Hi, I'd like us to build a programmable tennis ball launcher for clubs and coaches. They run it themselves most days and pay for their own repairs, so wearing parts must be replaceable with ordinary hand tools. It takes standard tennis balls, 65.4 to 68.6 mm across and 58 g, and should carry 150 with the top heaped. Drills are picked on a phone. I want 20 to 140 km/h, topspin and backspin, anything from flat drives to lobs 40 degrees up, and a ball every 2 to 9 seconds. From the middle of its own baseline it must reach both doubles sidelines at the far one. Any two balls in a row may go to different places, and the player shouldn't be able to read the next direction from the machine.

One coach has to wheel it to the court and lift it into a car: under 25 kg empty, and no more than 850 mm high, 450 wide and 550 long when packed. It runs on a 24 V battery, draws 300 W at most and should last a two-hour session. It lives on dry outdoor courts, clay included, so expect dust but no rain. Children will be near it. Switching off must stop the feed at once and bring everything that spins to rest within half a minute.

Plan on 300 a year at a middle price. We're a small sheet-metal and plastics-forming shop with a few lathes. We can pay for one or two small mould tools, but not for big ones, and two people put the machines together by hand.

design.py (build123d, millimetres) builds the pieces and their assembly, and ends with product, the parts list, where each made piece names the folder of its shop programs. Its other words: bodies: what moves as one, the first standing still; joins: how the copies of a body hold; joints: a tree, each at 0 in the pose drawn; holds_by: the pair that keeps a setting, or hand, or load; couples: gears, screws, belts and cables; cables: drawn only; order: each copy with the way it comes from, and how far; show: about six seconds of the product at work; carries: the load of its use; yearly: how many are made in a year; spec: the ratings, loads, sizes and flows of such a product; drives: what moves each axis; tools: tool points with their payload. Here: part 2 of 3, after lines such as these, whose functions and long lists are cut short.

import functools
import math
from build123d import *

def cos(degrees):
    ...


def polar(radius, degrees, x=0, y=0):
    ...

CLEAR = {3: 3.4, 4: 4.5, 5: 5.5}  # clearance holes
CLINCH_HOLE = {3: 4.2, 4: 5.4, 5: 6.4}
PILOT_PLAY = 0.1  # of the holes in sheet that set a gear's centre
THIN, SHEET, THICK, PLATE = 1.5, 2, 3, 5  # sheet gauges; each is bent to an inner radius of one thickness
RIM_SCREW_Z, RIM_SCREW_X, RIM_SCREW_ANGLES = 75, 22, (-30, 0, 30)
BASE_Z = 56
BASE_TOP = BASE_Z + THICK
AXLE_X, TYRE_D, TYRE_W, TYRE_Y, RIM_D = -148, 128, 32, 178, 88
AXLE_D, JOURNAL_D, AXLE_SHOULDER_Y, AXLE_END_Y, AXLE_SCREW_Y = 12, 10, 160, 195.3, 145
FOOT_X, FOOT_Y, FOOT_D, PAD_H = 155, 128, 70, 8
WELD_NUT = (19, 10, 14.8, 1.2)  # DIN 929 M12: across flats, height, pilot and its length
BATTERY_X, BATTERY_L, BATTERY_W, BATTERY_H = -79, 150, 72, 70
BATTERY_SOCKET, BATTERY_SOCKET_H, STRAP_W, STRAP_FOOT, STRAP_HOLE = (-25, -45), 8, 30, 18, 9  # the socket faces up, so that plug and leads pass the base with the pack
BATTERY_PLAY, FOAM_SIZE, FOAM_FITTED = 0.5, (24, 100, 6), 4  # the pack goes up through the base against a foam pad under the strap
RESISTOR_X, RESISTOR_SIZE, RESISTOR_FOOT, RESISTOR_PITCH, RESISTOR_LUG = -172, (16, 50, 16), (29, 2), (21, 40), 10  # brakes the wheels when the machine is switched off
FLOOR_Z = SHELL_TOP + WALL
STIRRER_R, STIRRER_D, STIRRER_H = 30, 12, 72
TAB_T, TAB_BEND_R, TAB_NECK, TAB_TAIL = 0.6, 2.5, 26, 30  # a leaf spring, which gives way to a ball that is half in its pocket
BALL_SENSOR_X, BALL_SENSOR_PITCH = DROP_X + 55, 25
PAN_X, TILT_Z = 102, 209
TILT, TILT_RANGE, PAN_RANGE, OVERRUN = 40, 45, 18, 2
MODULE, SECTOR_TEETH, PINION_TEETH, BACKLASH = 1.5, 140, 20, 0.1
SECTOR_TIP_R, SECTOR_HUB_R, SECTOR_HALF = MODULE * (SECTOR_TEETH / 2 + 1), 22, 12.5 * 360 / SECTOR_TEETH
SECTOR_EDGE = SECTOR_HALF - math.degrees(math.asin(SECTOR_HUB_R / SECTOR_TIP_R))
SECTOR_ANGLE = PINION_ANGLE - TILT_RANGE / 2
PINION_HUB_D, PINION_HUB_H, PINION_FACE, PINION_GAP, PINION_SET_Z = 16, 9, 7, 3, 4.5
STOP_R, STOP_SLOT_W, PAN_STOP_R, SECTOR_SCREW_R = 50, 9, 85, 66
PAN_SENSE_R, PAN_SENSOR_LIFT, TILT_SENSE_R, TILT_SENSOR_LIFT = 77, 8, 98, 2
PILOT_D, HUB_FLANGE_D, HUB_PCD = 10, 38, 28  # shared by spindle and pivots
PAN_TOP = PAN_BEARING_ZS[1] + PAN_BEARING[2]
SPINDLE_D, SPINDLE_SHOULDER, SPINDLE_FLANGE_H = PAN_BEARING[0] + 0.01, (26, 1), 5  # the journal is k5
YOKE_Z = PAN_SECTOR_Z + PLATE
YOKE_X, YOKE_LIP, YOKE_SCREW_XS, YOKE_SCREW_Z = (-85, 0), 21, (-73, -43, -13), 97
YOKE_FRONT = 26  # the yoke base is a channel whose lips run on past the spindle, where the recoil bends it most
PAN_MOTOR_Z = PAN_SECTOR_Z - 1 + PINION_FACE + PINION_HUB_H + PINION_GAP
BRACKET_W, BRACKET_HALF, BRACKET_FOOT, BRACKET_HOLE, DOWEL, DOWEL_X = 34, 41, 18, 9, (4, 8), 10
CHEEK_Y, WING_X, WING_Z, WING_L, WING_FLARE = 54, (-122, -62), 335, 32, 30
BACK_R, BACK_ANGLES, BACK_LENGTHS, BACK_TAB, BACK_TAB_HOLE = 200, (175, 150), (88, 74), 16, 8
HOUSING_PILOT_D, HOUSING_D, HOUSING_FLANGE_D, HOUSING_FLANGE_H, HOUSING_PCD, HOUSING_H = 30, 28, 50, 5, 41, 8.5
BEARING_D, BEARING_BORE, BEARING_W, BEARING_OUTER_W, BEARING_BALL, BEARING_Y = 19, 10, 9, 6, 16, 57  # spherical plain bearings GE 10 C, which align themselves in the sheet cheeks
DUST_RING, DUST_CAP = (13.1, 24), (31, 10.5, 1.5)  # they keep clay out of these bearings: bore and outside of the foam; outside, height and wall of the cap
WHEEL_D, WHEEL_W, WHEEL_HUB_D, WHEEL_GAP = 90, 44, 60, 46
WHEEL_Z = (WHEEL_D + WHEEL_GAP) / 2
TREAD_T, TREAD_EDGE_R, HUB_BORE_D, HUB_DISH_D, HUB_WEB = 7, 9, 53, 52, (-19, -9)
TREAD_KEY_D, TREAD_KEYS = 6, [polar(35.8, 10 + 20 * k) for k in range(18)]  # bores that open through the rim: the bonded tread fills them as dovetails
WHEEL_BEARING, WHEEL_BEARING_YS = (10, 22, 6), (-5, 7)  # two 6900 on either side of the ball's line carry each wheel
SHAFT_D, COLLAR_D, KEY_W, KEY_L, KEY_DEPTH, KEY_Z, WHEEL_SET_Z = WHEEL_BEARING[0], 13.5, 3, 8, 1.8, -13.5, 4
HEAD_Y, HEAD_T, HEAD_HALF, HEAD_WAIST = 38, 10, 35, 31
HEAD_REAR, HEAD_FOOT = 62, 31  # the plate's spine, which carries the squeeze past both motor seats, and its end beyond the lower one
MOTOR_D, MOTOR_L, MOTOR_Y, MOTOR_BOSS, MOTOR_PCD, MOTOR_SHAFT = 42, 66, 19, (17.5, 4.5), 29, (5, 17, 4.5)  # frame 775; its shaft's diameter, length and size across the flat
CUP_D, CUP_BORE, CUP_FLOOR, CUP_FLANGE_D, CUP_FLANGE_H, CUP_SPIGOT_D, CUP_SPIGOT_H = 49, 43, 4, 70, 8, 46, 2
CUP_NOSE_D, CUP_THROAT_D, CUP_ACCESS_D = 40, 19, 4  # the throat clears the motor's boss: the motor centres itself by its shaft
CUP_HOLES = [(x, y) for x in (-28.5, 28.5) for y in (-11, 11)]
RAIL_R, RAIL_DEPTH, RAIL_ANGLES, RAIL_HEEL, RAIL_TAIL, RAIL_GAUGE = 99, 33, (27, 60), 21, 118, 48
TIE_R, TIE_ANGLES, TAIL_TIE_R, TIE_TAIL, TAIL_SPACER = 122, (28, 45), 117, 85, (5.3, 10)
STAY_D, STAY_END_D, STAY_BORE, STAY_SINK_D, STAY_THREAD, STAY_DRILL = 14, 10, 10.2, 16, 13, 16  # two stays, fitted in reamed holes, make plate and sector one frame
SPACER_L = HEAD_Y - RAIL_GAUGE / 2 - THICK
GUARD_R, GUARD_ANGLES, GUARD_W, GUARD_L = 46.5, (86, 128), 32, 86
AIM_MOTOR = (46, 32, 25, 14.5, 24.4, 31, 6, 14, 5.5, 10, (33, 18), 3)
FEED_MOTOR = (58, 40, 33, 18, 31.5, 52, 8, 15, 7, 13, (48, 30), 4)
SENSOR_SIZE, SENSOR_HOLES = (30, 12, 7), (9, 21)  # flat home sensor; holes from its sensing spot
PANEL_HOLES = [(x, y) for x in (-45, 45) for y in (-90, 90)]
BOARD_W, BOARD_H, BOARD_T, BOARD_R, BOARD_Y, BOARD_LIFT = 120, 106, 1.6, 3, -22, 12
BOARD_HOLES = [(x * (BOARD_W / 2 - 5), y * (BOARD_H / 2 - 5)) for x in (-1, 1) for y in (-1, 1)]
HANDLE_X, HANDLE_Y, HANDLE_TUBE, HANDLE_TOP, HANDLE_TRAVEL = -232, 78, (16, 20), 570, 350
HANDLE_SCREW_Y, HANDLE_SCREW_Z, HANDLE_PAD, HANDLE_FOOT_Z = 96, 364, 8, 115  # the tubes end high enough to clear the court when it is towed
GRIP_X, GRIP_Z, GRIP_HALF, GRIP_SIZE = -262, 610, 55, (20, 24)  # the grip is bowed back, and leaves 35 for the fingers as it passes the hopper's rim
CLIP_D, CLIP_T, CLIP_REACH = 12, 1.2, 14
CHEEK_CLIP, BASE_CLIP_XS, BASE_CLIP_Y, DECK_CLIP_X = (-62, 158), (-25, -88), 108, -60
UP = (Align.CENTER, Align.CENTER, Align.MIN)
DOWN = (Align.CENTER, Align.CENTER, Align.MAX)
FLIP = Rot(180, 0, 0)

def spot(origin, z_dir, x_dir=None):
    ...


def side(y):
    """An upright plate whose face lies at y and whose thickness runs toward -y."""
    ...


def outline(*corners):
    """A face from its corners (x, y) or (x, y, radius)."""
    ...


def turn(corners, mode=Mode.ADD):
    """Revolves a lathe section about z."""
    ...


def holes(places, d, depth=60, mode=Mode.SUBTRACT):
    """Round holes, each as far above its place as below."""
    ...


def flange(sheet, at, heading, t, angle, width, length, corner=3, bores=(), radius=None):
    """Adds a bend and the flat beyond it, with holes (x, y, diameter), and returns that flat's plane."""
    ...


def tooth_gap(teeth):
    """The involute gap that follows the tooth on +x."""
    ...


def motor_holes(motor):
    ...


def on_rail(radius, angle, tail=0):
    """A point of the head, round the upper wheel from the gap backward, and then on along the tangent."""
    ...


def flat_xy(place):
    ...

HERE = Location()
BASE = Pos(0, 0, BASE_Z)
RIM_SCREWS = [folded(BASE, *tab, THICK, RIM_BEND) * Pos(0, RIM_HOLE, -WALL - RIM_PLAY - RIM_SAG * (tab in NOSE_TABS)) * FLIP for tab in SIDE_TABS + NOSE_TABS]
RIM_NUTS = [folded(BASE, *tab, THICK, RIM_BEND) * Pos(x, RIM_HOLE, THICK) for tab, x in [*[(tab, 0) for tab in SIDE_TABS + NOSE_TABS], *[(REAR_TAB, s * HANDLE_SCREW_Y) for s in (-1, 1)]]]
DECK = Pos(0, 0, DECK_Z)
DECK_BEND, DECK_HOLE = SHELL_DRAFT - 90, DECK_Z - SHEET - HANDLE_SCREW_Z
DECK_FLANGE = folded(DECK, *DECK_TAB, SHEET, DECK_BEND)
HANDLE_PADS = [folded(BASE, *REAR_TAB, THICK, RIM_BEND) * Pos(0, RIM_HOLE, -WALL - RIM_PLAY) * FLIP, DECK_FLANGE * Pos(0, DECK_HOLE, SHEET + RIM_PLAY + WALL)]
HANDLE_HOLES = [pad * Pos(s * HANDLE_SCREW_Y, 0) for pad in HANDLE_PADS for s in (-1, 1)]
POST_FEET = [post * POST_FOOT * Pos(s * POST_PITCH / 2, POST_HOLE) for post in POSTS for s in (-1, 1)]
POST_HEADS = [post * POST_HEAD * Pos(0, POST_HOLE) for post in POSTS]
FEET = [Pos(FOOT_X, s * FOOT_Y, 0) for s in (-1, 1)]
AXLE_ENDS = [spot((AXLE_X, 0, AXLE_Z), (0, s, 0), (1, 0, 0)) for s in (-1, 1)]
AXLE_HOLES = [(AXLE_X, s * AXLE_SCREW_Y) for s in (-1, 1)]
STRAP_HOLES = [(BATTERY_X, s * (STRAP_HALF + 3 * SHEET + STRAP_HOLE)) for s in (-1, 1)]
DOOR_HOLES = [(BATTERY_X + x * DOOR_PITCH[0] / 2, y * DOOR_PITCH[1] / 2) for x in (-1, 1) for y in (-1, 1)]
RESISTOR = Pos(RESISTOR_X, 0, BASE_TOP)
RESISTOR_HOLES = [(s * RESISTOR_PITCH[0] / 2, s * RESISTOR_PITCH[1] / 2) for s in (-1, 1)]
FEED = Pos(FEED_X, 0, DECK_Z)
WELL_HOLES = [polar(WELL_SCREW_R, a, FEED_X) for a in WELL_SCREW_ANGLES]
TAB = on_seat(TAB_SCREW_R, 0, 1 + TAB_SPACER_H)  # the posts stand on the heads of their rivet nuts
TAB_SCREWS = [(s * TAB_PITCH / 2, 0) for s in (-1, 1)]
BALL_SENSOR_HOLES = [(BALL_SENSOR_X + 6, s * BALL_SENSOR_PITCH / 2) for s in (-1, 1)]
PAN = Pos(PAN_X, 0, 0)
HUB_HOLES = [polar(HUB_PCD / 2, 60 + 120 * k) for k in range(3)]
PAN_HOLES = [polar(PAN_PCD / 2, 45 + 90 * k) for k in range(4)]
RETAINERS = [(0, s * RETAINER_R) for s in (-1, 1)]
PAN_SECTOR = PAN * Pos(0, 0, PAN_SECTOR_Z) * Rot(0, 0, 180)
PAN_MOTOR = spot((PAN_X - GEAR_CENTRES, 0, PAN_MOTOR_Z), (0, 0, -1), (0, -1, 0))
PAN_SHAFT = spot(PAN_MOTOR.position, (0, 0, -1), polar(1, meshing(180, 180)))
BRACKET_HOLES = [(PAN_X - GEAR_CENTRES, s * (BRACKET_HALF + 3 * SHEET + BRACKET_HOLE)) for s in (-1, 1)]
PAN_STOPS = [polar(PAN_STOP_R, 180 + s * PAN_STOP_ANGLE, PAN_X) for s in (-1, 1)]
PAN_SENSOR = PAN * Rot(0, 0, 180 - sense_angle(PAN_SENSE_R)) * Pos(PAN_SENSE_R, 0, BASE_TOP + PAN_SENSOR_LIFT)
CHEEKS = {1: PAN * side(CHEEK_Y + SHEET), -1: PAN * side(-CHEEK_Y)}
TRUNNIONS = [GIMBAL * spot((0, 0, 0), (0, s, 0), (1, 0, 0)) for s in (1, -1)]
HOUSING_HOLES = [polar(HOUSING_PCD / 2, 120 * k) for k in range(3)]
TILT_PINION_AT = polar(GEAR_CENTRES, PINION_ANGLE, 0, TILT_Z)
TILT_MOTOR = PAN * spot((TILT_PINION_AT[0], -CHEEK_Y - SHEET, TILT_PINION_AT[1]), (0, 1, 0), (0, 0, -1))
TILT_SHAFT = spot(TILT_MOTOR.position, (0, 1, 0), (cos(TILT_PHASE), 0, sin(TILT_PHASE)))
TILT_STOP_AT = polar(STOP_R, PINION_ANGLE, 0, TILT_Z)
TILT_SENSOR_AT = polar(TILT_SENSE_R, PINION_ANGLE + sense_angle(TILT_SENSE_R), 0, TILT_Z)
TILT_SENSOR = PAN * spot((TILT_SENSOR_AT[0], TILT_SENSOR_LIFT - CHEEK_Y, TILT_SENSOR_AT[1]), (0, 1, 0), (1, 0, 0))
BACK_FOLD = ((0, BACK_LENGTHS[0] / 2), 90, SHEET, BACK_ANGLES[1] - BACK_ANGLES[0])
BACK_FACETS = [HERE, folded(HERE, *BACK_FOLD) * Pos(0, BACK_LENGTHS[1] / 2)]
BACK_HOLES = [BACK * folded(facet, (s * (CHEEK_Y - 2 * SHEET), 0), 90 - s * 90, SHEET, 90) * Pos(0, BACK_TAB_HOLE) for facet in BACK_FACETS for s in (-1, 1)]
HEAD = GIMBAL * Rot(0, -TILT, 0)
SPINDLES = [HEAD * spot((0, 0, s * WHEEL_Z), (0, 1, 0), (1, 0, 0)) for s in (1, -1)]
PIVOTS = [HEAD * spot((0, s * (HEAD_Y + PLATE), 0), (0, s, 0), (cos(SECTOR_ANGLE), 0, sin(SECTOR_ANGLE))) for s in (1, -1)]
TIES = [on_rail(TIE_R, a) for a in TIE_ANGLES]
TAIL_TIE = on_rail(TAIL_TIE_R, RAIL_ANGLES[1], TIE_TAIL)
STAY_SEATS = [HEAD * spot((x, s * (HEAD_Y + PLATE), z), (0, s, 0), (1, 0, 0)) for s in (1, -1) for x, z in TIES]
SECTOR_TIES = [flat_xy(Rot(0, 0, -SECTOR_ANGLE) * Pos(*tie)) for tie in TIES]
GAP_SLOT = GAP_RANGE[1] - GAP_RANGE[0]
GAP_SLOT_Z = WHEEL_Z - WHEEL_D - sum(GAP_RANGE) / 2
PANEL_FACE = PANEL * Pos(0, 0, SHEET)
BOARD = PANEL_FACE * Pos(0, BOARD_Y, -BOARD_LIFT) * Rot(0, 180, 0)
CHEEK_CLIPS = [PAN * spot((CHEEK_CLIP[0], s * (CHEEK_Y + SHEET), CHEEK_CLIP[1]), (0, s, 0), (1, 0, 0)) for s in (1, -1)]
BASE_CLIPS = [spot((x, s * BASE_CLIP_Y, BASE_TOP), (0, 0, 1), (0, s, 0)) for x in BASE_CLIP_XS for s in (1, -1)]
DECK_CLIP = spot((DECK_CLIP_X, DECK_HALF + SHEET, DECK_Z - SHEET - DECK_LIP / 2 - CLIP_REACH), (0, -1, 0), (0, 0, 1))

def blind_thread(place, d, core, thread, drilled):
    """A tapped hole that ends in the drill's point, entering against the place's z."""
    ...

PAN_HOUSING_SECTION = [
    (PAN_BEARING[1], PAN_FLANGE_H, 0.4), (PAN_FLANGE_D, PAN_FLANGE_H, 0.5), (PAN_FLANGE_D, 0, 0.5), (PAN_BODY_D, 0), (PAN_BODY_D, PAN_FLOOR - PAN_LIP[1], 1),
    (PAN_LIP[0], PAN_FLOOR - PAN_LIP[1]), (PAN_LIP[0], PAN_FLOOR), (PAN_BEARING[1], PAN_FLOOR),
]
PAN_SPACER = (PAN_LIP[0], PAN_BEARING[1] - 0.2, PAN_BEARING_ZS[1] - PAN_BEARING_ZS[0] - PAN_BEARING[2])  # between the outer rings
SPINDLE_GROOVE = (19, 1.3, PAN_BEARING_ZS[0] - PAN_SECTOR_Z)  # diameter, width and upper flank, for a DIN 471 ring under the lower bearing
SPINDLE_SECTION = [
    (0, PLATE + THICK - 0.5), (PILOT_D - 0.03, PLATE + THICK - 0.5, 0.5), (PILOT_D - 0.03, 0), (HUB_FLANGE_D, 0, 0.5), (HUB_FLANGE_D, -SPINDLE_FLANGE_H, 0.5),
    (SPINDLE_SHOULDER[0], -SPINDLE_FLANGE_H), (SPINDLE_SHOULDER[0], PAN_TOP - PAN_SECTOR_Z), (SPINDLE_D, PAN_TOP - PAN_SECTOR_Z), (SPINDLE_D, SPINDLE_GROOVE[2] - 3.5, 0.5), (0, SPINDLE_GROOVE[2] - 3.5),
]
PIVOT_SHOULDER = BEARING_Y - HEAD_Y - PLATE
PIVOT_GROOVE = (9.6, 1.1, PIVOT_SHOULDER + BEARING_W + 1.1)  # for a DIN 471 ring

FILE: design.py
PIVOT_SECTION = [
    (0, PIVOT_GROOVE[2] + 2), (BEARING_BORE, PIVOT_GROOVE[2] + 2, 0.5), (BEARING_BORE, PIVOT_SHOULDER), (13, PIVOT_SHOULDER, 0.3), (13, PLATE), (HUB_FLANGE_D, PLATE, 0.5),
    (HUB_FLANGE_D, 0, 0.5), (PILOT_D - 0.03, 0), (PILOT_D - 0.03, 0.5 - PLATE, 0.5), (0, 0.5 - PLATE),
]
BEARING_STEP = (BEARING_W - BEARING_OUTER_W) / 2
HOUSING_BORE = BEARING_D - 0.02  # N7
HOUSING_SEAT = BEARING_Y + BEARING_STEP - CHEEK_Y - SHEET  # each outer ring bears inward on its shoulder, so the pair holds the head both ways
HOUSING_SECTION = [
    (HOUSING_BORE, HOUSING_H, 0.3), (HOUSING_D, HOUSING_H, 0.5), (HOUSING_D, HOUSING_FLANGE_H), (HOUSING_FLANGE_D, HOUSING_FLANGE_H, 0.5), (HOUSING_FLANGE_D, 0, 0.5),
    (HOUSING_PILOT_D, 0), (HOUSING_PILOT_D, -SHEET, 0.4), (BEARING_BALL + 0.5, -SHEET, 0.3), (BEARING_BALL + 0.5, HOUSING_SEAT), (HOUSING_BORE, HOUSING_SEAT),
]
PINION_SECTION = [
    (AIM_MOTOR[6], PINION_HUB_H + PINION_FACE, 0.3), (MODULE * (PINION_TEETH + 2), PINION_HUB_H + PINION_FACE, 0.5), (MODULE * (PINION_TEETH + 2), PINION_HUB_H, 0.5),
    (PINION_HUB_D, PINION_HUB_H), (PINION_HUB_D, 0, 0.5), (AIM_MOTOR[6], 0, 0.3),
]


def spacer_section(bore, d, length):
    return [(bore, length), (d, length, 0.3), (d, 0, 0.3), (bore, 0)]


def groove(d, width, top, wall_d):
    with BuildSketch(Plane.XY.offset(top)) as ring:
        Circle(max(d, wall_d) / 2)
        Circle(min(d, wall_d) / 2, mode=Mode.SUBTRACT)
    extrude(ring.sketch, amount=-width, mode=Mode.SUBTRACT)


def make_pan_housing():
    with BuildPart() as housing:
        turn(PAN_HOUSING_SECTION)
        holes(PAN_HOLES, 4)
        holes(RETAINERS, 5)
    return housing.part


def make_pan_spacer():
    with BuildPart() as spacer:
        turn(spacer_section(*PAN_SPACER))
    return spacer.part


def make_pan_spindle():
    with BuildPart() as spindle:
        turn(SPINDLE_SECTION)
        groove(*SPINDLE_GROOVE, SPINDLE_D + 1)
        holes(HUB_HOLES, 4)
    return spindle.part


def make_tilt_pivot():
    with BuildPart() as pivot:
        turn(PIVOT_SECTION)
        groove(*PIVOT_GROOVE, BEARING_BORE + 1)
        holes(HUB_HOLES, 4)
    return pivot.part


def make_tilt_housing():
    with BuildPart() as housing:
        turn(HOUSING_SECTION)
        holes(HOUSING_HOLES, 4)
    return housing.part


def make_pinion():
    with BuildPart() as pinion:
        turn(PINION_SECTION)
        with BuildSketch(Plane.XY.offset(PINION_HUB_H)):
            with PolarLocations(0, PINION_TEETH):
                add(tooth_gap(PINION_TEETH))
        extrude(amount=PINION_FACE, mode=Mode.SUBTRACT)
        holes([Location((PINION_HUB_D / 2, 0, PINION_SET_Z), (0, 90, 0))], 3, PINION_HUB_D)
    return pinion.part


def sector_blank():
    """The sector before it is drilled and hobbed, with the slot in which the tilt stop stands."""
    with BuildSketch() as blank:
        with BuildLine():
            root = lambda s: polar(SECTOR_HUB_R, s * (SECTOR_EDGE + 90))
            tip = lambda s: polar(SECTOR_TIP_R, s * SECTOR_HALF)
            ThreePointArc(root(1), (-SECTOR_HUB_R, 0), root(-1))
            ThreePointArc(tip(-1), tip(0), tip(1))
            for s in (-1, 1):
                Line(root(s), tip(s))
        make_face()
        swing = TILT_RANGE / 2 + OVERRUN
        SlotArc(Edge.make_three_point_arc(*[polar(STOP_R, s * swing) for s in (-1, 0, 1)]), STOP_SLOT_W, mode=Mode.SUBTRACT)
    return blank.sketch


def make_sector():
    with BuildPart() as sector:
        with BuildSketch():
            add(sector_blank())
            for k in range(-13, 13):
                add(tooth_gap(SECTOR_TEETH), rotation=k * 360 / SECTOR_TEETH, mode=Mode.SUBTRACT)
        extrude(amount=PLATE)
        holes([(0, 0)], PILOT_D)
        holes(SECTOR_TIES, STAY_END_D)
        holes([(SECTOR_SCREW_R, 0)], 5)
        with Locations(*[Pos(*p) * FLIP for p in HUB_HOLES]):
            CounterSinkHole(CLEAR[4] / 2, 4.5, counter_sink_angle=90)
    return sector.part


def make_yoke_base():
    edge, middle, length = CHEEK_Y - 2 * THICK, (YOKE_X[0] + YOKE_FRONT) / 2, YOKE_FRONT - YOKE_X[0]
    with BuildPart() as base:
        with BuildSketch(), Locations((middle, 0)):
            Rectangle(length, 2 * edge)
        extrude(amount=THICK)
        for s in (-1, 1):
            flange(HERE, (middle, s * edge), s * 90, THICK, 90, length, YOKE_LIP, bores=[(s * (x - middle), YOKE_SCREW_Z - YOKE_Z - 2 * THICK, CLINCH_HOLE[5]) for x in YOKE_SCREW_XS])
        holes([(0, 0)], PILOT_D + 0.3)
        holes([(-x, -y) for x, y in HUB_HOLES], CLEAR[4])
        holes([(-SECTOR_SCREW_R, 0)], CLEAR[5])
    return base.part


def cheek(s, front):
    """What both cheeks share: the wall of the ball's way with its flared wing, and the holes for base, back wall, bearing and clip."""
    foot = YOKE_Z + 2 * THICK
    rear = [(WING_X[1], WING_Z), (WING_X[0] - 6, WING_Z), (-175, 343, 8), (-218, 278, 20), (-226, 182, 10), (-126, 146, 20), (-120, 124, 6), (YOKE_X[0], 124, 8), (YOKE_X[0], foot, 3), (YOKE_X[1], foot, 3)]
    with BuildSketch() as flat:
        add(outline(*rear, *front))
    extrude(flat.sketch, amount=SHEET)
    flange(HERE, (sum(WING_X) / 2, WING_Z), 90, SHEET, -s * WING_FLARE, WING_X[1] - WING_X[0], WING_L, corner=10)
    holes([(0, TILT_Z)], HOUSING_PILOT_D + PILOT_PLAY)
    holes([(x, TILT_Z + y) for x, y in HOUSING_HOLES], CLEAR[4])
    holes([(x, YOKE_SCREW_Z) for x in YOKE_SCREW_XS], CLEAR[5])
    holes([(p.position.X - PAN_X, p.position.Z) for p in BACK_HOLES[::2]], CLEAR[4])
    holes([(CHEEK_CLIP[0] + CLIP_REACH, CHEEK_CLIP[1])], CLINCH_HOLE[4])


def make_left_cheek():
    nose = HOUSING_FLANGE_D / 2
    with BuildPart() as left:  # cut away where the wheel motors swing through it
        cheek(1, [(YOKE_X[1], 108, 3), (-28, 108, 18), (-28, TILT_Z - nose, 18), (nose + 2, TILT_Z - nose, 22), (nose + 2, TILT_Z + nose, 22), (-78, TILT_Z + nose - 4, 22), (-78, 284, 22), (WING_X[1], 316, 10)])
    return left.part


def make_right_cheek():
    nose = HOUSING_FLANGE_D / 2
    with BuildPart() as right:
        cheek(-1, [(YOKE_X[1], 172, 20), (nose + 2, 190, 15), (nose + 2, 230, 20), (WING_X[1], 300, 20)])
        x, z = TILT_PINION_AT
        holes([(x, z)], AIM_MOTOR[9] + PILOT_PLAY)
        holes([(x + v, z - u) for u, v in motor_holes(AIM_MOTOR)], CLEAR[3])
        holes([TILT_STOP_AT], CLEAR[4])
        holes([(TILT_SENSOR_AT[0] + u, TILT_SENSOR_AT[1]) for u in SENSOR_HOLES], CLINCH_HOLE[3])
    return right.part


def make_back_wall():
    width = 2 * (CHEEK_Y - 2 * SHEET)
    with BuildPart() as wall:
        with BuildSketch():
            Rectangle(width, BACK_LENGTHS[0])
        extrude(amount=SHEET)
        flange(HERE, *BACK_FOLD, width, BACK_LENGTHS[1], corner=0)
        for facet in BACK_FACETS:
            for s in (-1, 1):
                flange(facet, (s * width / 2, 0), 90 - s * 90, SHEET, 90, 36, BACK_TAB, bores=[(0, BACK_TAB_HOLE, CLINCH_HOLE[4])])
    return wall.part


def make_pan_bracket():
    leg_l = PAN_MOTOR_Z - BASE_TOP - 4 * SHEET
    with BuildPart() as bracket:
        with BuildSketch():
            Rectangle(BRACKET_W, 2 * BRACKET_HALF)
        extrude(amount=SHEET)
        for s in (-1, 1):
            leg = flange(HERE, (0, s * BRACKET_HALF), s * 90, SHEET, -90, BRACKET_W, leg_l, corner=0)
            flange(leg, (0, leg_l), 90, SHEET, 90, BRACKET_W, BRACKET_FOOT, bores=[(0, BRACKET_HOLE, CLINCH_HOLE[4]), (DOWEL_X, BRACKET_HOLE, DOWEL[0] + PILOT_PLAY)])
        holes([(0, 0)], AIM_MOTOR[9] + PILOT_PLAY, 6)
        holes([(v, -u) for u, v in motor_holes(AIM_MOTOR)], CLEAR[3], 6)
    return bracket.part


# ---------------------------------------------------------------- launch head

HUB_RIM_D, HUB_RIM_Z = WHEEL_D - 2 * TREAD_T, WHEEL_W / 2 - TREAD_T + 1
HUB_SECTION = [
    (HUB_BORE_D, WHEEL_W / 2, 0.5), (WHEEL_HUB_D, WHEEL_W / 2), (WHEEL_HUB_D, HUB_RIM_Z), (HUB_RIM_D, HUB_RIM_Z, 1), (HUB_RIM_D, -HUB_RIM_Z, 1), (WHEEL_HUB_D, -HUB_RIM_Z),
    (WHEEL_HUB_D, -WHEEL_W / 2), (HUB_DISH_D, -WHEEL_W / 2), (28, HUB_WEB[0]), (SHAFT_D, HUB_WEB[0]), (SHAFT_D, HUB_WEB[1], 0.3), (HUB_BORE_D, HUB_WEB[1]),
]
CUP_NOSE_Y, CUP_SEAT_Y = WHEEL_BEARING_YS[0], WHEEL_BEARING_YS[1] + WHEEL_BEARING[2]
CUP_SECTION = [
    (CUP_BORE, HEAD_Y + CUP_SPIGOT_H, 0.3), (CUP_SPIGOT_D - 0.06, HEAD_Y + CUP_SPIGOT_H, 0.4), (CUP_SPIGOT_D - 0.06, HEAD_Y), (CUP_FLANGE_D, HEAD_Y, 0.5),
    (CUP_FLANGE_D, HEAD_Y - CUP_FLANGE_H, 0.5), (CUP_D, HEAD_Y - CUP_FLANGE_H), (CUP_D, MOTOR_Y - CUP_FLOOR, 0.5), (CUP_NOSE_D, MOTOR_Y - CUP_FLOOR), (CUP_NOSE_D, CUP_NOSE_Y, 0.5),
    (WHEEL_BEARING[1], CUP_NOSE_Y, 0.3), (WHEEL_BEARING[1], CUP_SEAT_Y), (CUP_THROAT_D, CUP_SEAT_Y), (CUP_THROAT_D, MOTOR_Y), (CUP_BORE, MOTOR_Y),
]
MOTOR_HOLES = [polar(MOTOR_PCD / 2, a) for a in (0, 180)]
MOTOR_VENTS, MOTOR_VENT_D = [polar(MOTOR_PCD / 2 + 1, a) for a in (50, 130, 230, 310)], 6
WHEEL_SET = Rot(0, 0, 90)  # the side of the set screw, of the motor shaft's flat and of the cup's access hole
SHAFT_TIP, SHAFT_HEEL, SHAFT_FLOOR = HUB_WEB[0] + 0.5, CUP_SEAT_Y + 0.5, MOTOR_Y - MOTOR_SHAFT[1] - 1.5
COLLAR = (WHEEL_BEARING_YS[0] + WHEEL_BEARING[2], WHEEL_BEARING_YS[1])
KEYWAY_R = SHAFT_D / 2 + KEY_W - KEY_DEPTH + 0.2
SHAFT_THREAD, SHAFT_CORE = 11, 3.3  # M4, for the wheel's screw
WHEEL_SPINDLE_SECTION = [
    (MOTOR_SHAFT[0], SHAFT_HEEL, 0.3), (SHAFT_D, SHAFT_HEEL, 0.3), (SHAFT_D, COLLAR[1]), (COLLAR_D, COLLAR[1], 0.3), (COLLAR_D, COLLAR[0], 0.3), (SHAFT_D, COLLAR[0]), (SHAFT_D, SHAFT_TIP, 0.3),
    (4, SHAFT_TIP), (4, SHAFT_TIP + SHAFT_THREAD), (SHAFT_CORE, SHAFT_TIP + SHAFT_THREAD), (SHAFT_CORE, SHAFT_FLOOR - 0.5), (MOTOR_SHAFT[0], SHAFT_FLOOR),
]
STAY_END = HEAD_Y + PLATE - 0.5
STAY_SECTION = [(0, STAY_END), (STAY_END_D - 0.02, STAY_END, 0.5), (STAY_END_D - 0.02, RAIL_GAUGE / 2), (STAY_D, RAIL_GAUGE / 2, 0.3)]
STAY_SECTION += [(d, -z, *c) for d, z, *c in reversed(STAY_SECTION)]
SIDE_SPACER, GAUGE_SPACER = (STAY_BORE, STAY_D, SPACER_L), (*TAIL_SPACER, RAIL_GAUGE)


def make_wheel_spindle():
    with BuildPart() as spindle:
        turn(WHEEL_SPINDLE_SECTION)
        with BuildSketch(Plane.YZ.offset(SHAFT_D / 2 - KEY_DEPTH)):  # keyseat, DIN 6885
            with Locations((0, KEY_Z)):
                SlotOverall(KEY_L, KEY_W, rotation=90)
        extrude(amount=KEY_W, mode=Mode.SUBTRACT)
        holes([WHEEL_SET * Location((COLLAR_D / 2, 0, WHEEL_SET_Z), (0, 90, 0))], 3, COLLAR_D)
    return spindle.part


def make_wheel_hub():
    with BuildPart() as hub:
        turn(HUB_SECTION)
        Box(KEYWAY_R, KEY_W, WHEEL_W, align=(Align.MIN, Align.CENTER, Align.CENTER), mode=Mode.SUBTRACT)  # keyway, DIN 6885
        holes(TREAD_KEYS, TREAD_KEY_D)
    return hub.part


def tread_body(stock=0):
    with BuildPart() as body:
        Cylinder(WHEEL_D / 2 + stock, WHEEL_W)
        fillet(body.edges().filter_by(GeomType.CIRCLE), TREAD_EDGE_R + 2 * stock)
    return body.part


def make_tread():
    with BuildPart() as tread:
        add(tread_body())
        turn([(0, WHEEL_W / 2), *HUB_SECTION[1:7], (0, -WHEEL_W / 2)], Mode.SUBTRACT)
        holes(TREAD_KEYS, TREAD_KEY_D, 2 * HUB_RIM_Z + 2, Mode.ADD)
    return tread.part


def make_motor_cup():
    with BuildPart() as cup:
        turn(CUP_SECTION)
        holes([(*p, HEAD_Y) for p in CUP_HOLES], 4, 2 * CUP_FLANGE_H)
        holes(MOTOR_HOLES, CLEAR[4], 2 * MOTOR_Y)
        holes(MOTOR_VENTS, MOTOR_VENT_D, 2 * MOTOR_Y)
        holes([WHEEL_SET * Location((CUP_NOSE_D / 2, 0, WHEEL_SET_Z), (0, 90, 0))], CUP_ACCESS_D, CUP_NOSE_D)
    return cup.part


PLATE_PIVOT_HOLES = [flat_xy(Rot(0, 0, SECTOR_ANGLE) * Pos(*p)) for p in HUB_HOLES]
PIVOT_POCKET_D = HUB_FLANGE_D + 0.5
CUP_SLOTS, CUP_SLOT_L = [(x, GAP_SLOT_Z) for x, y in CUP_HOLES if y > 0], GAP_SLOT + 2 * CUP_HOLES[1][1]


def head_plate_blank():
    top, foot = WHEEL_Z + HEAD_HALF, GAP_SLOT_Z - GAP_SLOT / 2 - HEAD_FOOT
    return outline((HEAD_HALF, top, 22), (-24, top, 22), (-HEAD_REAR, WHEEL_Z - 10, 20), (TIES[1][0] - 17, TIES[1][1] + 1, 14),
                   (-HEAD_REAR, -WHEEL_Z, 20), (-24, foot, 22), (HEAD_HALF, foot, 22), (HEAD_HALF, -38, 10), (HEAD_WAIST, -30, 10), (HEAD_WAIST, 40, 10), (HEAD_HALF, 48, 10))


def make_head_plate():
    """It bends the weak way under the ball's squeeze: 700 N give about 45 MPa beside the seats, and open the gap by 0.3."""
    with BuildPart() as plate:
        with BuildSketch():
            add(head_plate_blank())
            with Locations((0, WHEEL_Z)):
                Circle(CUP_SPIGOT_D / 2, mode=Mode.SUBTRACT)
            with Locations((0, GAP_SLOT_Z)):  # the lower wheel slides here to set the gap
                SlotCenterToCenter(GAP_SLOT, CUP_SPIGOT_D, rotation=90, mode=Mode.SUBTRACT)
            with Locations(*CUP_SLOTS):
                SlotCenterToCenter(CUP_SLOT_L, CLEAR[4], rotation=90, mode=Mode.SUBTRACT)
        extrude(amount=HEAD_T)
        holes([(x, WHEEL_Z + y) for x, y in CUP_HOLES], CLEAR[4])
        holes([(0, 0)], PILOT_D)
        holes(TIES, STAY_END_D)
        holes([(0, 0)], PIVOT_POCKET_D, 2 * (HEAD_T - PLATE))
        holes(TIES, STAY_SINK_D, 2 * (HEAD_T - PLATE))
        with Locations(*[(*p, HEAD_T) for p in PLATE_PIVOT_HOLES]):
            CounterSinkHole(CLEAR[4] / 2, 4.5, counter_sink_angle=90)
    return plate.part


def make_rail():
    (start, end), outer = RAIL_ANGLES, RAIL_R + RAIL_DEPTH
    with BuildPart() as rail:
        with BuildSketch() as flat:
            with BuildLine():
                for r, first in ((RAIL_R, start), (outer, RAIL_HEEL)):
                    ThreePointArc(*[on_rail(r, a) for a in (first, (first + end) / 2, end)])
                Line(on_rail(RAIL_R, start), on_rail(outer, RAIL_HEEL))
                Polyline(on_rail(RAIL_R, end), on_rail(RAIL_R, end, RAIL_TAIL), on_rail(RAIL_R + 8, end, RAIL_TAIL), on_rail(TAIL_TIE_R + 9, end, TIE_TAIL + 6), on_rail(outer, end))
            make_face()
            fillet([v for v in flat.vertices() if min(math.dist((v.X, v.Y), on_rail(r, end)) for r in (RAIL_R, outer)) > 1], 2)
        extrude(amount=THICK)
        holes(TIES, STAY_BORE)
        holes([TAIL_TIE], CLEAR[5])
    return rail.part


def make_stay():
    with BuildPart() as stay:
        turn(STAY_SECTION)
        for end in (HERE, FLIP):
            blind_thread(end * Pos(0, 0, STAY_END), 5, 4.2, STAY_THREAD, STAY_DRILL)
    return stay.part


def make_gauge_spacer():
    with BuildPart() as spacer:
        turn(spacer_section(*GAUGE_SPACER))
    return spacer.part


def make_side_spacer():
    with BuildPart() as spacer:
        turn(spacer_section(*SIDE_SPACER))
    return spacer.part


def make_deflector():
    step = (GUARD_ANGLES[1] - GUARD_ANGLES[0]) / 2
    corners = [polar(GUARD_R / cos(step), a) for a in (GUARD_ANGLES[0] - step, *[a + step for a in GUARD_ANGLES])]
    with BuildPart() as deflector:
        with BuildSketch():
            add(outline(*corners, (-HEAD_HALF, -20, 4), (-16, -30, 10), (16, -30, 10), (HEAD_HALF, -20, 4), (HEAD_HALF, 28, 10)))
        extrude(amount=THIN)
        for a in GUARD_ANGLES:
            flange(HERE, polar(GUARD_R, a), a, THIN, 90, GUARD_W, GUARD_L)
        holes([(0, 0)], MOTOR_D + 2)
        holes(CUP_HOLES, CLEAR[4])
    return deflector.part


# ---------------------------------------------------------------- bought parts

BUTTON_HEADS = {3: (5.7, 1.65, 2), 4: (7.6, 2.2, 2.5), 5: (9.5, 2.75, 3), 6: (10.5, 3.3, 4)}  # diameter, height, key
WASHERS = {"ISO7089 M4": (4.3, 9, 0.8), "ISO7089 M6": (6.4, 12, 1.6)}
CLINCH_NUTS = {3: (6.3, 1.5), 4: (7.9, 2), 5: (8.7, 2)}  # diameter, height
NUT_H = 10.8  # ISO 4032 M12


def hexagon(across, z, height, mode=Mode.ADD):
    with BuildSketch(Plane.XY.offset(z)) as sketch:
        RegularPolygon(across / 2, 6, major_radius=False)
    extrude(sketch.sketch, amount=height, mode=mode)


@functools.cache
def ring(bore, outside, height):
    with BuildPart() as part:
        turn([(bore, height), (outside, height), (outside, 0), (bore, 0)])
    return part.part


@functools.cache
def standard(name):
    """A screw, nut or washer by its standard's name."""
    if name in WASHERS:
        return ring(*WASHERS[name])
    kind, size = name.split()
    d, length, *_ = *map(int, size[1:].split("x")), 0
    shank = [(d, -length, 0.12 * d), (0, -length)]
    with BuildPart() as part:
        if kind == "ISO7380":
            across, high, key = BUTTON_HEADS[d]
            turn([(0, high), (0.4 * across, high), (0.68 * across, 0.72 * high), (0.9 * across, 0.4 * high), (across, 0.15 * high), (across, 0), (d, 0), *shank])
            hexagon(key, high, -0.6 * high, Mode.SUBTRACT)
        elif kind == "ISO4762":
            turn([(0, d), (1.7 * d, d, 0.4), (1.7 * d, 0), (d, 0), *shank])
            hexagon(0.8 * d, d, -0.55 * d, Mode.SUBTRACT)
        elif kind == "ISO10642":
            turn([(0, 0), (2.24 * d, 0), (d, -0.62 * d), *shank])
            hexagon(0.625 * d, 0, -0.44 * d, Mode.SUBTRACT)
        elif kind == "ISO4026":
            turn([(0, 0), (d, 0), *shank])
            hexagon(d / 2, 0, -0.39 * length, Mode.SUBTRACT)
        elif kind == "ISO4032":
            turn([(d, NUT_H), (20.8, NUT_H, 1.2), (20.8, 0, 1.2), (d, 0)])
            hexagon(18, 0, NUT_H, Mode.INTERSECT)
        elif kind == "ISO7040":
            hexagon(8, 0, 4.7)
            Cylinder(3.7, 6.2, align=UP)
            holes([(0, 0)], d)
        elif kind == "CLINCH":
            across, high = CLINCH_NUTS[d]
            turn([(d, high), (across, high), (across, 0), (CLINCH_HOLE[d], 0), (CLINCH_HOLE[d], -0.9), (d, -0.9)])
        elif kind == "STANDOFF":
            turn([(d, length), (CLINCH_HOLE[d], length), (CLINCH_HOLE[d], 0), (d, 0)])
    return part.part


def make_rivet_nut(d, body, head, head_h, length, thread):
    with BuildPart() as nut:
        turn([(d + 0.6, head_h), (head, head_h), (head, 0), (body, 0), (body, -length, 0.4), (d, -length), (d, thread - length), (d + 0.6, thread - length)])
    return nut.part


def make_stop_post(length):
    with BuildPart() as post:
        turn([(4, length), (8.26, length, 0.56), (8.26, 0, 0.56), (4, 0)])
        with BuildSketch():
            RegularPolygon(3.5, 6, major_radius=False, rotation=30)
        extrude(amount=length, mode=Mode.INTERSECT)
    return post.part


def make_shaft_circlip(groove_d, t, width, lug, gap):
    inner = groove_d / 2
    with BuildPart() as circlip:
        with BuildSketch():
            with Locations((0, 0.2 * width)):
                Circle(inner + 0.8 * width)
            Rectangle(gap + 2 * lug, inner + lug, align=(Align.CENTER, Align.MAX))
            Circle(inner + lug, mode=Mode.INTERSECT)
            Circle(inner, mode=Mode.SUBTRACT)
            Rectangle(gap, inner + 2 * lug, align=(Align.CENTER, Align.MAX), mode=Mode.SUBTRACT)
        extrude(amount=t)
    return circlip.part


def ring_wall(bore, outside):
    """What a ball bearing's ring adds to its bore, or takes from its outside."""
    return 0.32 * (outside - bore)


def make_outer_ring(bore, outside, width):
    """A ball bearing's outer ring, with its balls and both seals."""
    land, seal = outside - ring_wall(bore, outside), bore + ring_wall(bore, outside) + 0.2
    with BuildPart() as outer:
        turn([(seal, width - 0.3), (land, width - 0.3), (land, width), (outside, width, 0.3), (outside, 0, 0.3), (land, 0), (land, 0.3), (seal, 0.3)])
    return outer.part


def make_inner_ring(bore, outside, width):
    return ring(bore, bore + ring_wall(bore, outside), width)


def make_spherical_outer_ring():
    with BuildPart() as outer:
        turn([(0, BEARING_STEP), (BEARING_D, BEARING_STEP, 0.3), (BEARING_D, BEARING_W - BEARING_STEP, 0.3), (0, BEARING_W - BEARING_STEP)])
        with Locations((0, 0, BEARING_W / 2)):
            Sphere(BEARING_BALL / 2 + 0.05, mode=Mode.SUBTRACT)
    return outer.part


def make_spherical_inner_ring():
    with BuildPart() as inner:
        with Locations((0, 0, BEARING_W / 2)):
            Sphere(BEARING_BALL / 2)
        add(ring(BEARING_BORE, BEARING_D, BEARING_W), mode=Mode.INTERSECT)
    return inner.part


def make_weld_nut():
    across, high, pilot, sunk = WELD_NUT
    with BuildPart() as nut:
        hexagon(across, 0, high)
        Cylinder(pilot / 2, sunk, align=DOWN)
        holes([(0, 0)], 12)
    return nut.part


def make_dowel():
    d, length = DOWEL
    with BuildPart() as dowel:
        turn([(0, length), (d, length, 0.4), (d, 0, 0.4), (0, 0)])
    return dowel.part


def make_brake_resistor():
    width, length, height = RESISTOR_SIZE
    with BuildPart() as resistor:
        Box(width, length, height, align=UP)
        chamfer(resistor.faces().sort_by(Axis.Z)[-1].edges().filter_by(Axis.Y), 3)
        Box(RESISTOR_FOOT[0], length, RESISTOR_FOOT[1], align=UP)
        with Locations((0, 0, height / 2)):  # its two solder lugs
            Box(4, length + 2 * RESISTOR_LUG, 1)
        with Locations(*[(*p, RESISTOR_FOOT[1]) for p in RESISTOR_HOLES]):
            Cylinder(3.2, height, align=UP, mode=Mode.SUBTRACT)
        holes(RESISTOR_HOLES, 3.2)
    return resistor.part


def make_gearbox(motor):
    length, width, height, end, _, _, shaft, _, _, bush, _, screw = motor
    with BuildPart() as gearbox:
        with BuildSketch():
            with Locations((end - length / 2, 0)):
                RectangleRounded(length, width, 3)
        extrude(amount=-height)
        Cylinder(bush / 2, 1.5, align=UP)
        holes([(0, 0)], shaft + 0.1, 3 * height)
        holes(motor_holes(motor), screw, 2 * (screw + 2))
    return gearbox.part


def make_motor_can(motor):
    """The motor behind a worm gearbox, with the cap over its terminals and Hall encoder."""
    length, _, height, end, d, can, *_ = motor
    with BuildPart() as body:
        with BuildSketch(Plane.YZ.offset(end - length)):
            with Locations((0, -height / 2)):
                Circle(d / 2)
        extrude(amount=-can)
        chamfer(body.faces().sort_by(Axis.X)[0].edges(), 1)
        with BuildSketch(Plane.YZ.offset(end - length - can)):
            with Locations((0, -height / 2)):
                Circle(d / 2 - 2)
        extrude(amount=-10)
    return body.part


def make_gearbox_shaft(motor):
    _, _, height, _, _, _, d, out, flat, *_ = motor
    with BuildPart() as shaft:
        turn([(0, out), (d, out, 0.4), (d, -height, 0.4), (0, -height)])
        with Locations((flat, 0, 3)):
            Box(d, d, out, align=UP, mode=Mode.SUBTRACT)
    return shaft.part


MOTOR_BACK, MOTOR_CAP = MOTOR_Y + MOTOR_L, 10


def make_wheel_motor():
    (boss_d, boss_h), bore = MOTOR_BOSS, MOTOR_SHAFT[0] + 0.1
    with BuildPart() as motor:
        turn([(bore, MOTOR_BACK - 2), (0, MOTOR_BACK - 2), (0, MOTOR_BACK + MOTOR_CAP), (32, MOTOR_BACK + MOTOR_CAP, 1), (32, MOTOR_BACK), (MOTOR_D, MOTOR_BACK, 1.5), (MOTOR_D, MOTOR_Y, 1),
              (boss_d, MOTOR_Y), (boss_d, MOTOR_Y - boss_h, 0.3), (bore, MOTOR_Y - boss_h)])
        holes([(*p, MOTOR_Y) for p in MOTOR_HOLES], 4, 13)
        with Locations((0, 0, MOTOR_BACK - 10)):  # cooling slots
            with PolarLocations(MOTOR_D / 2, 4, start_angle=45):
                Box(3, 10, 6, mode=Mode.SUBTRACT)
    return motor.part


def make_wheel_motor_shaft():
    d, out, flat = MOTOR_SHAFT
    with BuildPart() as shaft:
        turn([(0, MOTOR_BACK - 2.1), (d, MOTOR_BACK - 2.1), (d, MOTOR_Y - out, 0.3), (0, MOTOR_Y - out)])
        with Locations(WHEEL_SET * Pos(flat, 0, MOTOR_Y - out)):
            Box(d, d, 10, align=UP, mode=Mode.SUBTRACT)
    return shaft.part


def make_key():
    with BuildPart() as key:
        with BuildSketch():
            SlotOverall(KEY_L, KEY_W)
        extrude(amount=KEY_W)
    return key.part


def make_tyre():
    with BuildPart() as tyre:
        with BuildSketch(Plane.XZ):
            add(outline((RIM_D / 2, -TYRE_W / 2, 1), (TYRE_D / 2, -TYRE_W / 2, 13), (TYRE_D / 2, TYRE_W / 2, 13), (RIM_D / 2, TYRE_W / 2, 1)))
        revolve(axis=Axis.Z)
    return tyre.part


def make_spoked_hub():
    half = [(22, 16), (26, 16), (30, 11), (70, 11), (76, 15.5), (RIM_D, 15.5, 0.6)]
    with BuildPart() as hub:
        turn(half + [(d, -z, *c) for d, z, *c in reversed(half)])
        with BuildSketch():
            with PolarLocations(0, 6):  # the windows between six spokes
                add(outline((16, -4, 2), (31, -12, 3), (34, 0, 20), (31, 12, 3), (16, 4, 2)))
        extrude(amount=TYRE_W, both=True, mode=Mode.SUBTRACT)
    return hub.part


def make_foot():
    with BuildPart() as foot:
        turn([(0, 82), (12, 82, 1), (12, 28), (22, 28), (58, 19), (FOOT_D - 6, 15), (FOOT_D - 6, PAD_H), (0, PAD_H)])
        hexagon(19, 28, 11)
    return foot.part


def make_foot_pad():
    with BuildPart() as pad:
        Cylinder(FOOT_D / 2, PAD_H, align=UP)
        fillet(pad.edges().filter_by(GeomType.CIRCLE), 2.5)
    return pad.part


def make_battery():
    with BuildPart() as battery:
        Box(BATTERY_W, BATTERY_L, BATTERY_H, align=UP)
        fillet(battery.edges(), 4)
        with Locations((*BATTERY_SOCKET, BATTERY_H)):  # its keyed socket
            Box(10, 18, BATTERY_SOCKET_H, align=UP)
    return battery.part


def make_foam_pad():
    with BuildPart() as pad:
        Box(*FOAM_SIZE, align=DOWN)
    return pad.part


def make_dust_cap():
    d, height, wall = DUST_CAP
    with BuildPart() as cap:
        turn([(0, height), (d, height, 1), (d, 0), (HOUSING_D, 0), (HOUSING_D, height - wall), (0, height - wall)])
    return cap.part


def make_home_sensor():
    length, width, height = SENSOR_SIZE
    with BuildPart() as sensor:
        with Locations((length / 2 - 5, 0)):
            Box(length, width, height, align=UP)
        chamfer(sensor.edges().filter_by(Axis.Z), 1)
        with Locations(*[(x, 0, height) for x in SENSOR_HOLES]):
            CounterBoreHole(1.6, 3.1, 2)
    return sensor.part


def make_ball_sensor():
    with BuildPart() as sensor:
        Box(20, 32, 10, align=DOWN)
        with Locations(*[Location((-10, y, -5), (0, 90, 0)) for y in (-5, 5)]):
            Cylinder(3.5, 2)
        holes([(x - BALL_SENSOR_X, y) for x, y in BALL_SENSOR_HOLES], 3.2)
    return sensor.part


def make_stirrer():
    """A close-wound spring on a tapped plug."""
    coils = [(d, z + dz, 0.6) for z in range(STIRRER_H, 12, -3) for d, dz in ((STIRRER_D, 0), (STIRRER_D, -2.4))]
    with BuildPart() as spring:
        turn([(7, STIRRER_H), *[p for top, low in zip(coils[::2], coils[1::2]) for p in (top, low, (9, low[1]), (9, low[1] - 0.6))], (STIRRER_D, 12), (STIRRER_D, 0), (5, 0), (5, 9), (0, 9), (0, 12), (7, 12)])
    return spring.part


def make_cable_clip():
    centre = CLIP_D / 2 + CLIP_T
    with BuildPart() as clip:
        with BuildSketch(Plane.XZ):
            with Locations((0, centre)):
                Circle(centre)
            Rectangle(CLIP_REACH + 5, 2 * CLIP_T, align=Align.MIN)
            with Locations((0, centre)):
                Circle(CLIP_D / 2, mode=Mode.SUBTRACT)
        extrude(amount=5, both=True)
        holes([(CLIP_REACH, 0)], 4.4)
    return clip.part

def make_main_switch():
    with BuildPart() as switch:
        Box(31, 25, 2.2, align=UP)
        Box(28.2, 21.7, 17, align=DOWN)
        with BuildSketch(Plane.XZ):  # snap wedges
            for s in (-1, 1):
                Polygon((s * 14, -SHEET), (s * 14.8, -SHEET - 0.2), (s * 14, -11), align=None)
        extrude(amount=5, both=True)
        with BuildSketch(Plane.XZ):  # rocker
            Polygon((-12.5, 2.2), (12.5, 2.2), (12, 6.2), (0, 2.8), (-12.5, 2.8), align=None)
        extrude(amount=10, both=True)
        with Locations(*[(x, y, -17) for x in (-10, 0, 10) for y in (-5.5, 5.5)]):
            Box(0.8, 6.3, 9, align=DOWN)
    return switch.part


def make_panel_fitting(d, head, head_h, length, mouth=0):
    """A fuse holder, lamp or socket with a threaded neck."""
    with BuildPart() as fitting:
        turn([(0, head_h), (head, head_h, 0.5), (head, 0), (d, 0), (d, -14), (d - 2, -14), (d - 2, -length), (0, -length)])
        if mouth:
            holes([(0, 0)], mouth, 16)
    return fitting.part


def make_panel_nut(d, across):
    with BuildPart() as nut:
        hexagon(across, -SHEET, -3)
        holes([(0, 0)], d)
    return nut.part


def make_plug(width, depth, height):
    """A board socket with its keyed plug."""
    with BuildPart() as plug:
        Box(width, depth, 0.7 * height, align=UP)
        Box(width - 1.6, depth - 1.6, height, align=UP)
    return plug.part


def make_handle_frame():
    (depth, width), (low, high) = HANDLE_TUBE, HANDLE_PADS
    with BuildPart() as frame:
        with BuildSketch(Plane.XY.offset(HANDLE_FOOT_Z)):
            with Locations(*[(HANDLE_X, s * HANDLE_Y) for s in (-1, 1)]):
                RectangleRounded(depth, width, 4)
        extrude(amount=HANDLE_TOP - HANDLE_FOOT_Z)
        for pad, thickness in ((low, HANDLE_PAD), (high, high.position.X - HANDLE_X + 12)):
            with BuildSketch(Plane(pad)):
                RectangleRounded(2 * HANDLE_SCREW_Y + 20, 24, 5)
            extrude(amount=thickness)
        root, front, rear = low.position.X - HANDLE_PAD / 2, HANDLE_X + depth / 2 + 2, HANDLE_X - depth / 2 - 2
        for s in (-1, 1):  # the slanting shoes in which the tubes stand
            with BuildSketch(Plane.XZ.offset(s * HANDLE_Y)):
                add(outline((root, RIM_SCREW_Z - 10), (root, RIM_SCREW_Z + 25), (front, HANDLE_FOOT_Z + 15), (rear, HANDLE_FOOT_Z + 15), (rear, HANDLE_FOOT_Z - 5, 10)))
            extrude(amount=width / 2 + 1.5, both=True)
        with Locations((HANDLE_X, 0, HANDLE_TOP)):
            Box(HANDLE_TUBE[0] + 6, 2 * HANDLE_Y + 30, 18, align=DOWN)
        with BuildSketch(Plane.XY.offset(HANDLE_TOP)):
            with Locations(*[(HANDLE_X, s * HANDLE_Y) for s in (-1, 1)]):
                RectangleRounded(HANDLE_TUBE[0] - 2, HANDLE_TUBE[1] - 2, 3)
        extrude(amount=150 - HANDLE_TOP, mode=Mode.SUBTRACT)
        holes(HANDLE_HOLES, CLEAR[5])
        with Locations(*[hole * Pos(0, 0, HANDLE_PAD) for hole in HANDLE_HOLES]):
            Cylinder(6, 60, align=UP, mode=Mode.SUBTRACT)
    return frame.part


def make_handle_slide():
    half = GRIP_SIZE[0] / 2
    left = [(GRIP_X + half, GRIP_HALF - 5, 12), (HANDLE_X + half, HANDLE_Y - 12, 6), (HANDLE_X + half, HANDLE_Y + 14, 6), (HANDLE_X - half, HANDLE_Y + 14, 6), (GRIP_X - half, GRIP_HALF, 20)]
    with BuildPart() as grip:
        with BuildSketch(Plane.XY.offset(GRIP_Z - GRIP_SIZE[1] / 2)):
            add(outline(*left, *[(x, -y, r) for x, y, r in reversed(left)]))
        extrude(amount=GRIP_SIZE[1])
        fillet(grip.edges().group_by(Axis.Z)[0] + grip.edges().group_by(Axis.Z)[-1], 5)
    with BuildPart() as slide:
        with BuildSketch(Plane.XY.offset(150)):
            with Locations(*[(HANDLE_X, s * HANDLE_Y) for s in (-1, 1)]):
                RectangleRounded(HANDLE_TUBE[0] - 2.2, HANDLE_TUBE[1] - 2.2, 3)
        extrude(amount=GRIP_Z - 150)
        add(grip.part)
        with Locations((GRIP_X, 0, GRIP_Z + GRIP_SIZE[1] / 2)):  # its release button
            Box(10, 30, 3, align=UP)
    return slide.part


# ---------------------------------------------------------------- fixings: name: (body, standard, places); each comes in along its own z


def at(place, points, z=0, flip=False):
    return [place * Pos(*p, z) * (FLIP if flip else HERE) for p in points]


def raised(places, z, flip=False):
    return [place * Pos(0, 0, z) * (FLIP if flip else HERE) for place in places]


def set_screw(place, z, radius):
    return [place * Pos(radius, 0, z) * Rot(0, 90, 0)]


CUP_SEATS = [at(spindle, CUP_HOLES, HEAD_Y + HEAD_T) for spindle in SPINDLES]
CLIP_SEATS = lambda clips: [clip * Pos(CLIP_REACH, 0, 2 * CLIP_T) for clip in clips]
CLIP_NUTS = lambda clips, t: [clip * Pos(CLIP_REACH, 0, -t) * FLIP for clip in clips]
FIXINGS = {
    "Lock nut": ("frame", "ISO4032 M12", raised(FEET, BASE_Z, True)),
    "Axle screw": ("frame", "ISO7380 M5x12", at(BASE, AXLE_HOLES, flip=True)),
    "Axle washer": ("frame", "ISO7089 M6", raised(AXLE_ENDS, AXLE_END_Y)),
    "Axle end screw": ("frame", "ISO7380 M6x12", raised(AXLE_ENDS, AXLE_END_Y + 1.6)),
    "Post foot nut": ("frame", "CLINCH M5", raised(POST_FEET, SHEET)),
    "Post head nut": ("frame", "CLINCH M5", raised(POST_HEADS, SHEET)),
    "Post screw": ("frame", "ISO7380 M5x8", raised(POST_FEET, -THICK, True)),
    "Deck screw": ("frame", "ISO7380 M5x8", raised(POST_HEADS, -SHEET, True)),
    "Deck nut": ("frame", "CLINCH M5", at(DECK, WELL_HOLES, flip=True) + at(DECK_FLANGE, [(s * HANDLE_SCREW_Y, DECK_HOLE) for s in (-1, 1)], flip=True)),
    "Pan housing screw": ("frame", "ISO7380 M4x12", at(PAN, PAN_HOLES, BASE_Z, True)),
    "Retainer screw": ("frame", "ISO7380 M5x10", at(PAN, RETAINERS, PAN_TOP + 1)),
    "Resistor screw": ("frame", "ISO7380 M3x6", at(RESISTOR, RESISTOR_HOLES, RESISTOR_FOOT[1])),
    "Pan stop screw": ("frame", "ISO7380 M4x10", at(BASE, PAN_STOPS, flip=True)),
    "Pan sensor screw": ("frame", "ISO7380 M3x16", at(PAN_SENSOR, [(x, 0) for x in SENSOR_HOLES], SENSOR_SIZE[2] - 2)),
    "Bracket nut": ("frame", "CLINCH M4", at(BASE, BRACKET_HOLES, THICK + SHEET)),
    "Bracket screw": ("frame", "ISO7380 M4x8", at(BASE, BRACKET_HOLES, flip=True)),
    "Pan motor screw": ("frame", "ISO7380 M3x6", at(PAN_MOTOR, motor_holes(AIM_MOTOR), SHEET)),
    "Strap nut": ("frame", "CLINCH M5", at(BASE, STRAP_HOLES, THICK + SHEET)),
    "Strap screw": ("frame", "ISO7380 M5x8", at(BASE, STRAP_HOLES, flip=True)),
    "Door nut": ("frame", "CLINCH M4", at(BASE, DOOR_HOLES, THICK)),
    "Door screw": ("frame", "ISO7380 M4x8", at(BASE, DOOR_HOLES, -SHEET, True)),
    "Base clip nut": ("frame", "CLINCH M4", CLIP_NUTS(BASE_CLIPS, THICK)),
    "Base clip screw": ("frame", "ISO7380 M4x8", CLIP_SEATS(BASE_CLIPS)),
    "Deck clip nut": ("frame", "CLINCH M4", CLIP_NUTS([DECK_CLIP], SHEET)),
    "Deck clip screw": ("frame", "ISO7380 M4x6", CLIP_SEATS([DECK_CLIP])),
    "Feed motor screw": ("frame", "ISO7380 M4x6", at(FEED, motor_holes(FEED_MOTOR), SHEET)),
    "Ball sensor nut": ("frame", "CLINCH M3", at(DECK, BALL_SENSOR_HOLES, SHEET)),
    "Ball sensor screw": ("frame", "ISO7380 M3x14", at(DECK, BALL_SENSOR_HOLES, -10, True)),
    "Rim nut": ("frame", "CLINCH M5", RIM_NUTS),
    "Rim screw": ("frame", "ISO7380 M5x10", RIM_SCREWS),
    "Well screw": ("frame", "ISO7380 M5x12", at(HERE, WELL_HOLES, FLOOR_Z + 1)),
    "Hopper screw": ("frame", "ISO7380 M5x30", at(TAB, TAB_SCREWS, TAB_T + 1)),
    "Panel screw": ("frame", "ISO7380 M4x14", at(PANEL_FACE, PANEL_HOLES)),
    "Board standoff": ("frame", "STANDOFF M3x12", at(BOARD, BOARD_HOLES, -BOARD_LIFT)),
    "Board screw": ("frame", "ISO7380 M3x6", at(BOARD, BOARD_HOLES, BOARD_T)),
    "Handle screw": ("frame", "ISO7380 M5x16", raised(HANDLE_HOLES, HANDLE_PAD)),
    "Spindle screw": ("yoke", "ISO7380 M4x12", at(PAN_SECTOR, HUB_HOLES, PLATE + THICK)),
    "Sector screw": ("yoke", "ISO7380 M5x8", at(PAN_SECTOR, [(SECTOR_SCREW_R, 0)], PLATE + THICK)),
    "Yoke nut": ("yoke", "CLINCH M5", [PAN * spot((x, s * (CHEEK_Y - THICK), YOKE_SCREW_Z), (0, -s, 0), (1, 0, 0)) for s in (1, -1) for x in YOKE_SCREW_XS]),
    "Left cheek screw": ("yoke", "ISO7380 M5x8", at(CHEEKS[1], [(x, YOKE_SCREW_Z) for x in YOKE_SCREW_XS], flip=True)),
    "Right cheek screw": ("yoke", "ISO7380 M5x8", at(CHEEKS[-1], [(x, YOKE_SCREW_Z) for x in YOKE_SCREW_XS], SHEET)),
    "Left housing screw": ("yoke", "ISO7380 M4x8", at(TRUNNIONS[0], HOUSING_HOLES, CHEEK_Y, True)),
    "Right housing screw": ("yoke", "ISO7380 M4x8", at(TRUNNIONS[1], HOUSING_HOLES, CHEEK_Y, True)),
    "Back wall nut": ("yoke", "CLINCH M4", raised(BACK_HOLES, SHEET)),
    "Back wall screw": ("yoke", "ISO7380 M4x8", raised(BACK_HOLES, -SHEET, True)),
    "Tilt motor screw": ("yoke", "ISO7380 M3x6", at(TILT_MOTOR, motor_holes(AIM_MOTOR), SHEET)),
    "Tilt stop screw": ("yoke", "ISO7380 M4x8", at(CHEEKS[-1], [TILT_STOP_AT], SHEET)),
    "Tilt sensor nut": ("yoke", "CLINCH M3", at(TILT_SENSOR, [(x, 0) for x in SENSOR_HOLES], -TILT_SENSOR_LIFT - SHEET, True)),
    "Tilt sensor screw": ("yoke", "ISO7380 M3x12", at(TILT_SENSOR, [(x, 0) for x in SENSOR_HOLES], SENSOR_SIZE[2] - 2)),
    "Cheek clip nut": ("yoke", "CLINCH M4", CLIP_NUTS(CHEEK_CLIPS, SHEET)),
    "Cheek clip screw": ("yoke", "ISO7380 M4x6", CLIP_SEATS(CHEEK_CLIPS)),
    "Left pivot screw": ("head", "ISO10642 M4x10", at(PIVOTS[0], HUB_HOLES, -PLATE, True)),
    "Right pivot screw": ("head", "ISO10642 M4x10", at(PIVOTS[1], HUB_HOLES, -PLATE, True)),
    "Motor washer": ("head", "ISO7089 M4", [p for spindle in SPINDLES for p in at(spindle, MOTOR_HOLES, CUP_NOSE_Y, True)]),  # they also keep the front bearing in
    "Upper motor screw": ("head", "ISO7380 M4x30", at(SPINDLES[0], MOTOR_HOLES, CUP_NOSE_Y - 0.8, True)),
    "Lower motor screw": ("head", "ISO7380 M4x30", at(SPINDLES[1], MOTOR_HOLES, CUP_NOSE_Y - 0.8, True)),
    "Cup washer": ("head", "ISO7089 M4", CUP_SEATS[1]),
    "Cup screw": ("head", "ISO7380 M4x20", raised(CUP_SEATS[0], THIN) + raised(CUP_SEATS[1], 0.8)),
    "Tie bolt": ("head", "ISO7380 M5x12", raised(STAY_SEATS, 1)),
    "Rail screw": ("head", "ISO4762 M5x65", at(HEAD * side(RAIL_GAUGE / 2 + THICK), [TAIL_TIE], flip=True)),
    "Rail nut": ("head", "ISO7040 M5", at(HEAD * side(-RAIL_GAUGE / 2 - THICK), [TAIL_TIE])),
    "Upper wheel screw": ("upper wheel", "ISO7380 M4x10", raised(SPINDLES[:1], HUB_WEB[0] - 1, True)),
    "Lower wheel screw": ("lower wheel", "ISO7380 M4x10", raised(SPINDLES[1:], HUB_WEB[0] - 1, True)),
    "Upper set screw": ("upper wheel", "ISO4026 M3x4", set_screw(SPINDLES[0] * WHEEL_SET, WHEEL_SET_Z, 6)),
    "Lower set screw": ("lower wheel", "ISO4026 M3x4", set_screw(SPINDLES[1] * WHEEL_SET, WHEEL_SET_Z, 6)),
    "Pan set screw": ("pan pinion", "ISO4026 M3x5", set_screw(PAN_SHAFT, PINION_GAP + PINION_SET_Z, 7.5)),
    "Tilt set screw": ("tilt pinion", "ISO4026 M3x5", set_screw(TILT_SHAFT, PINION_GAP + PINION_SET_Z, 7.5)),
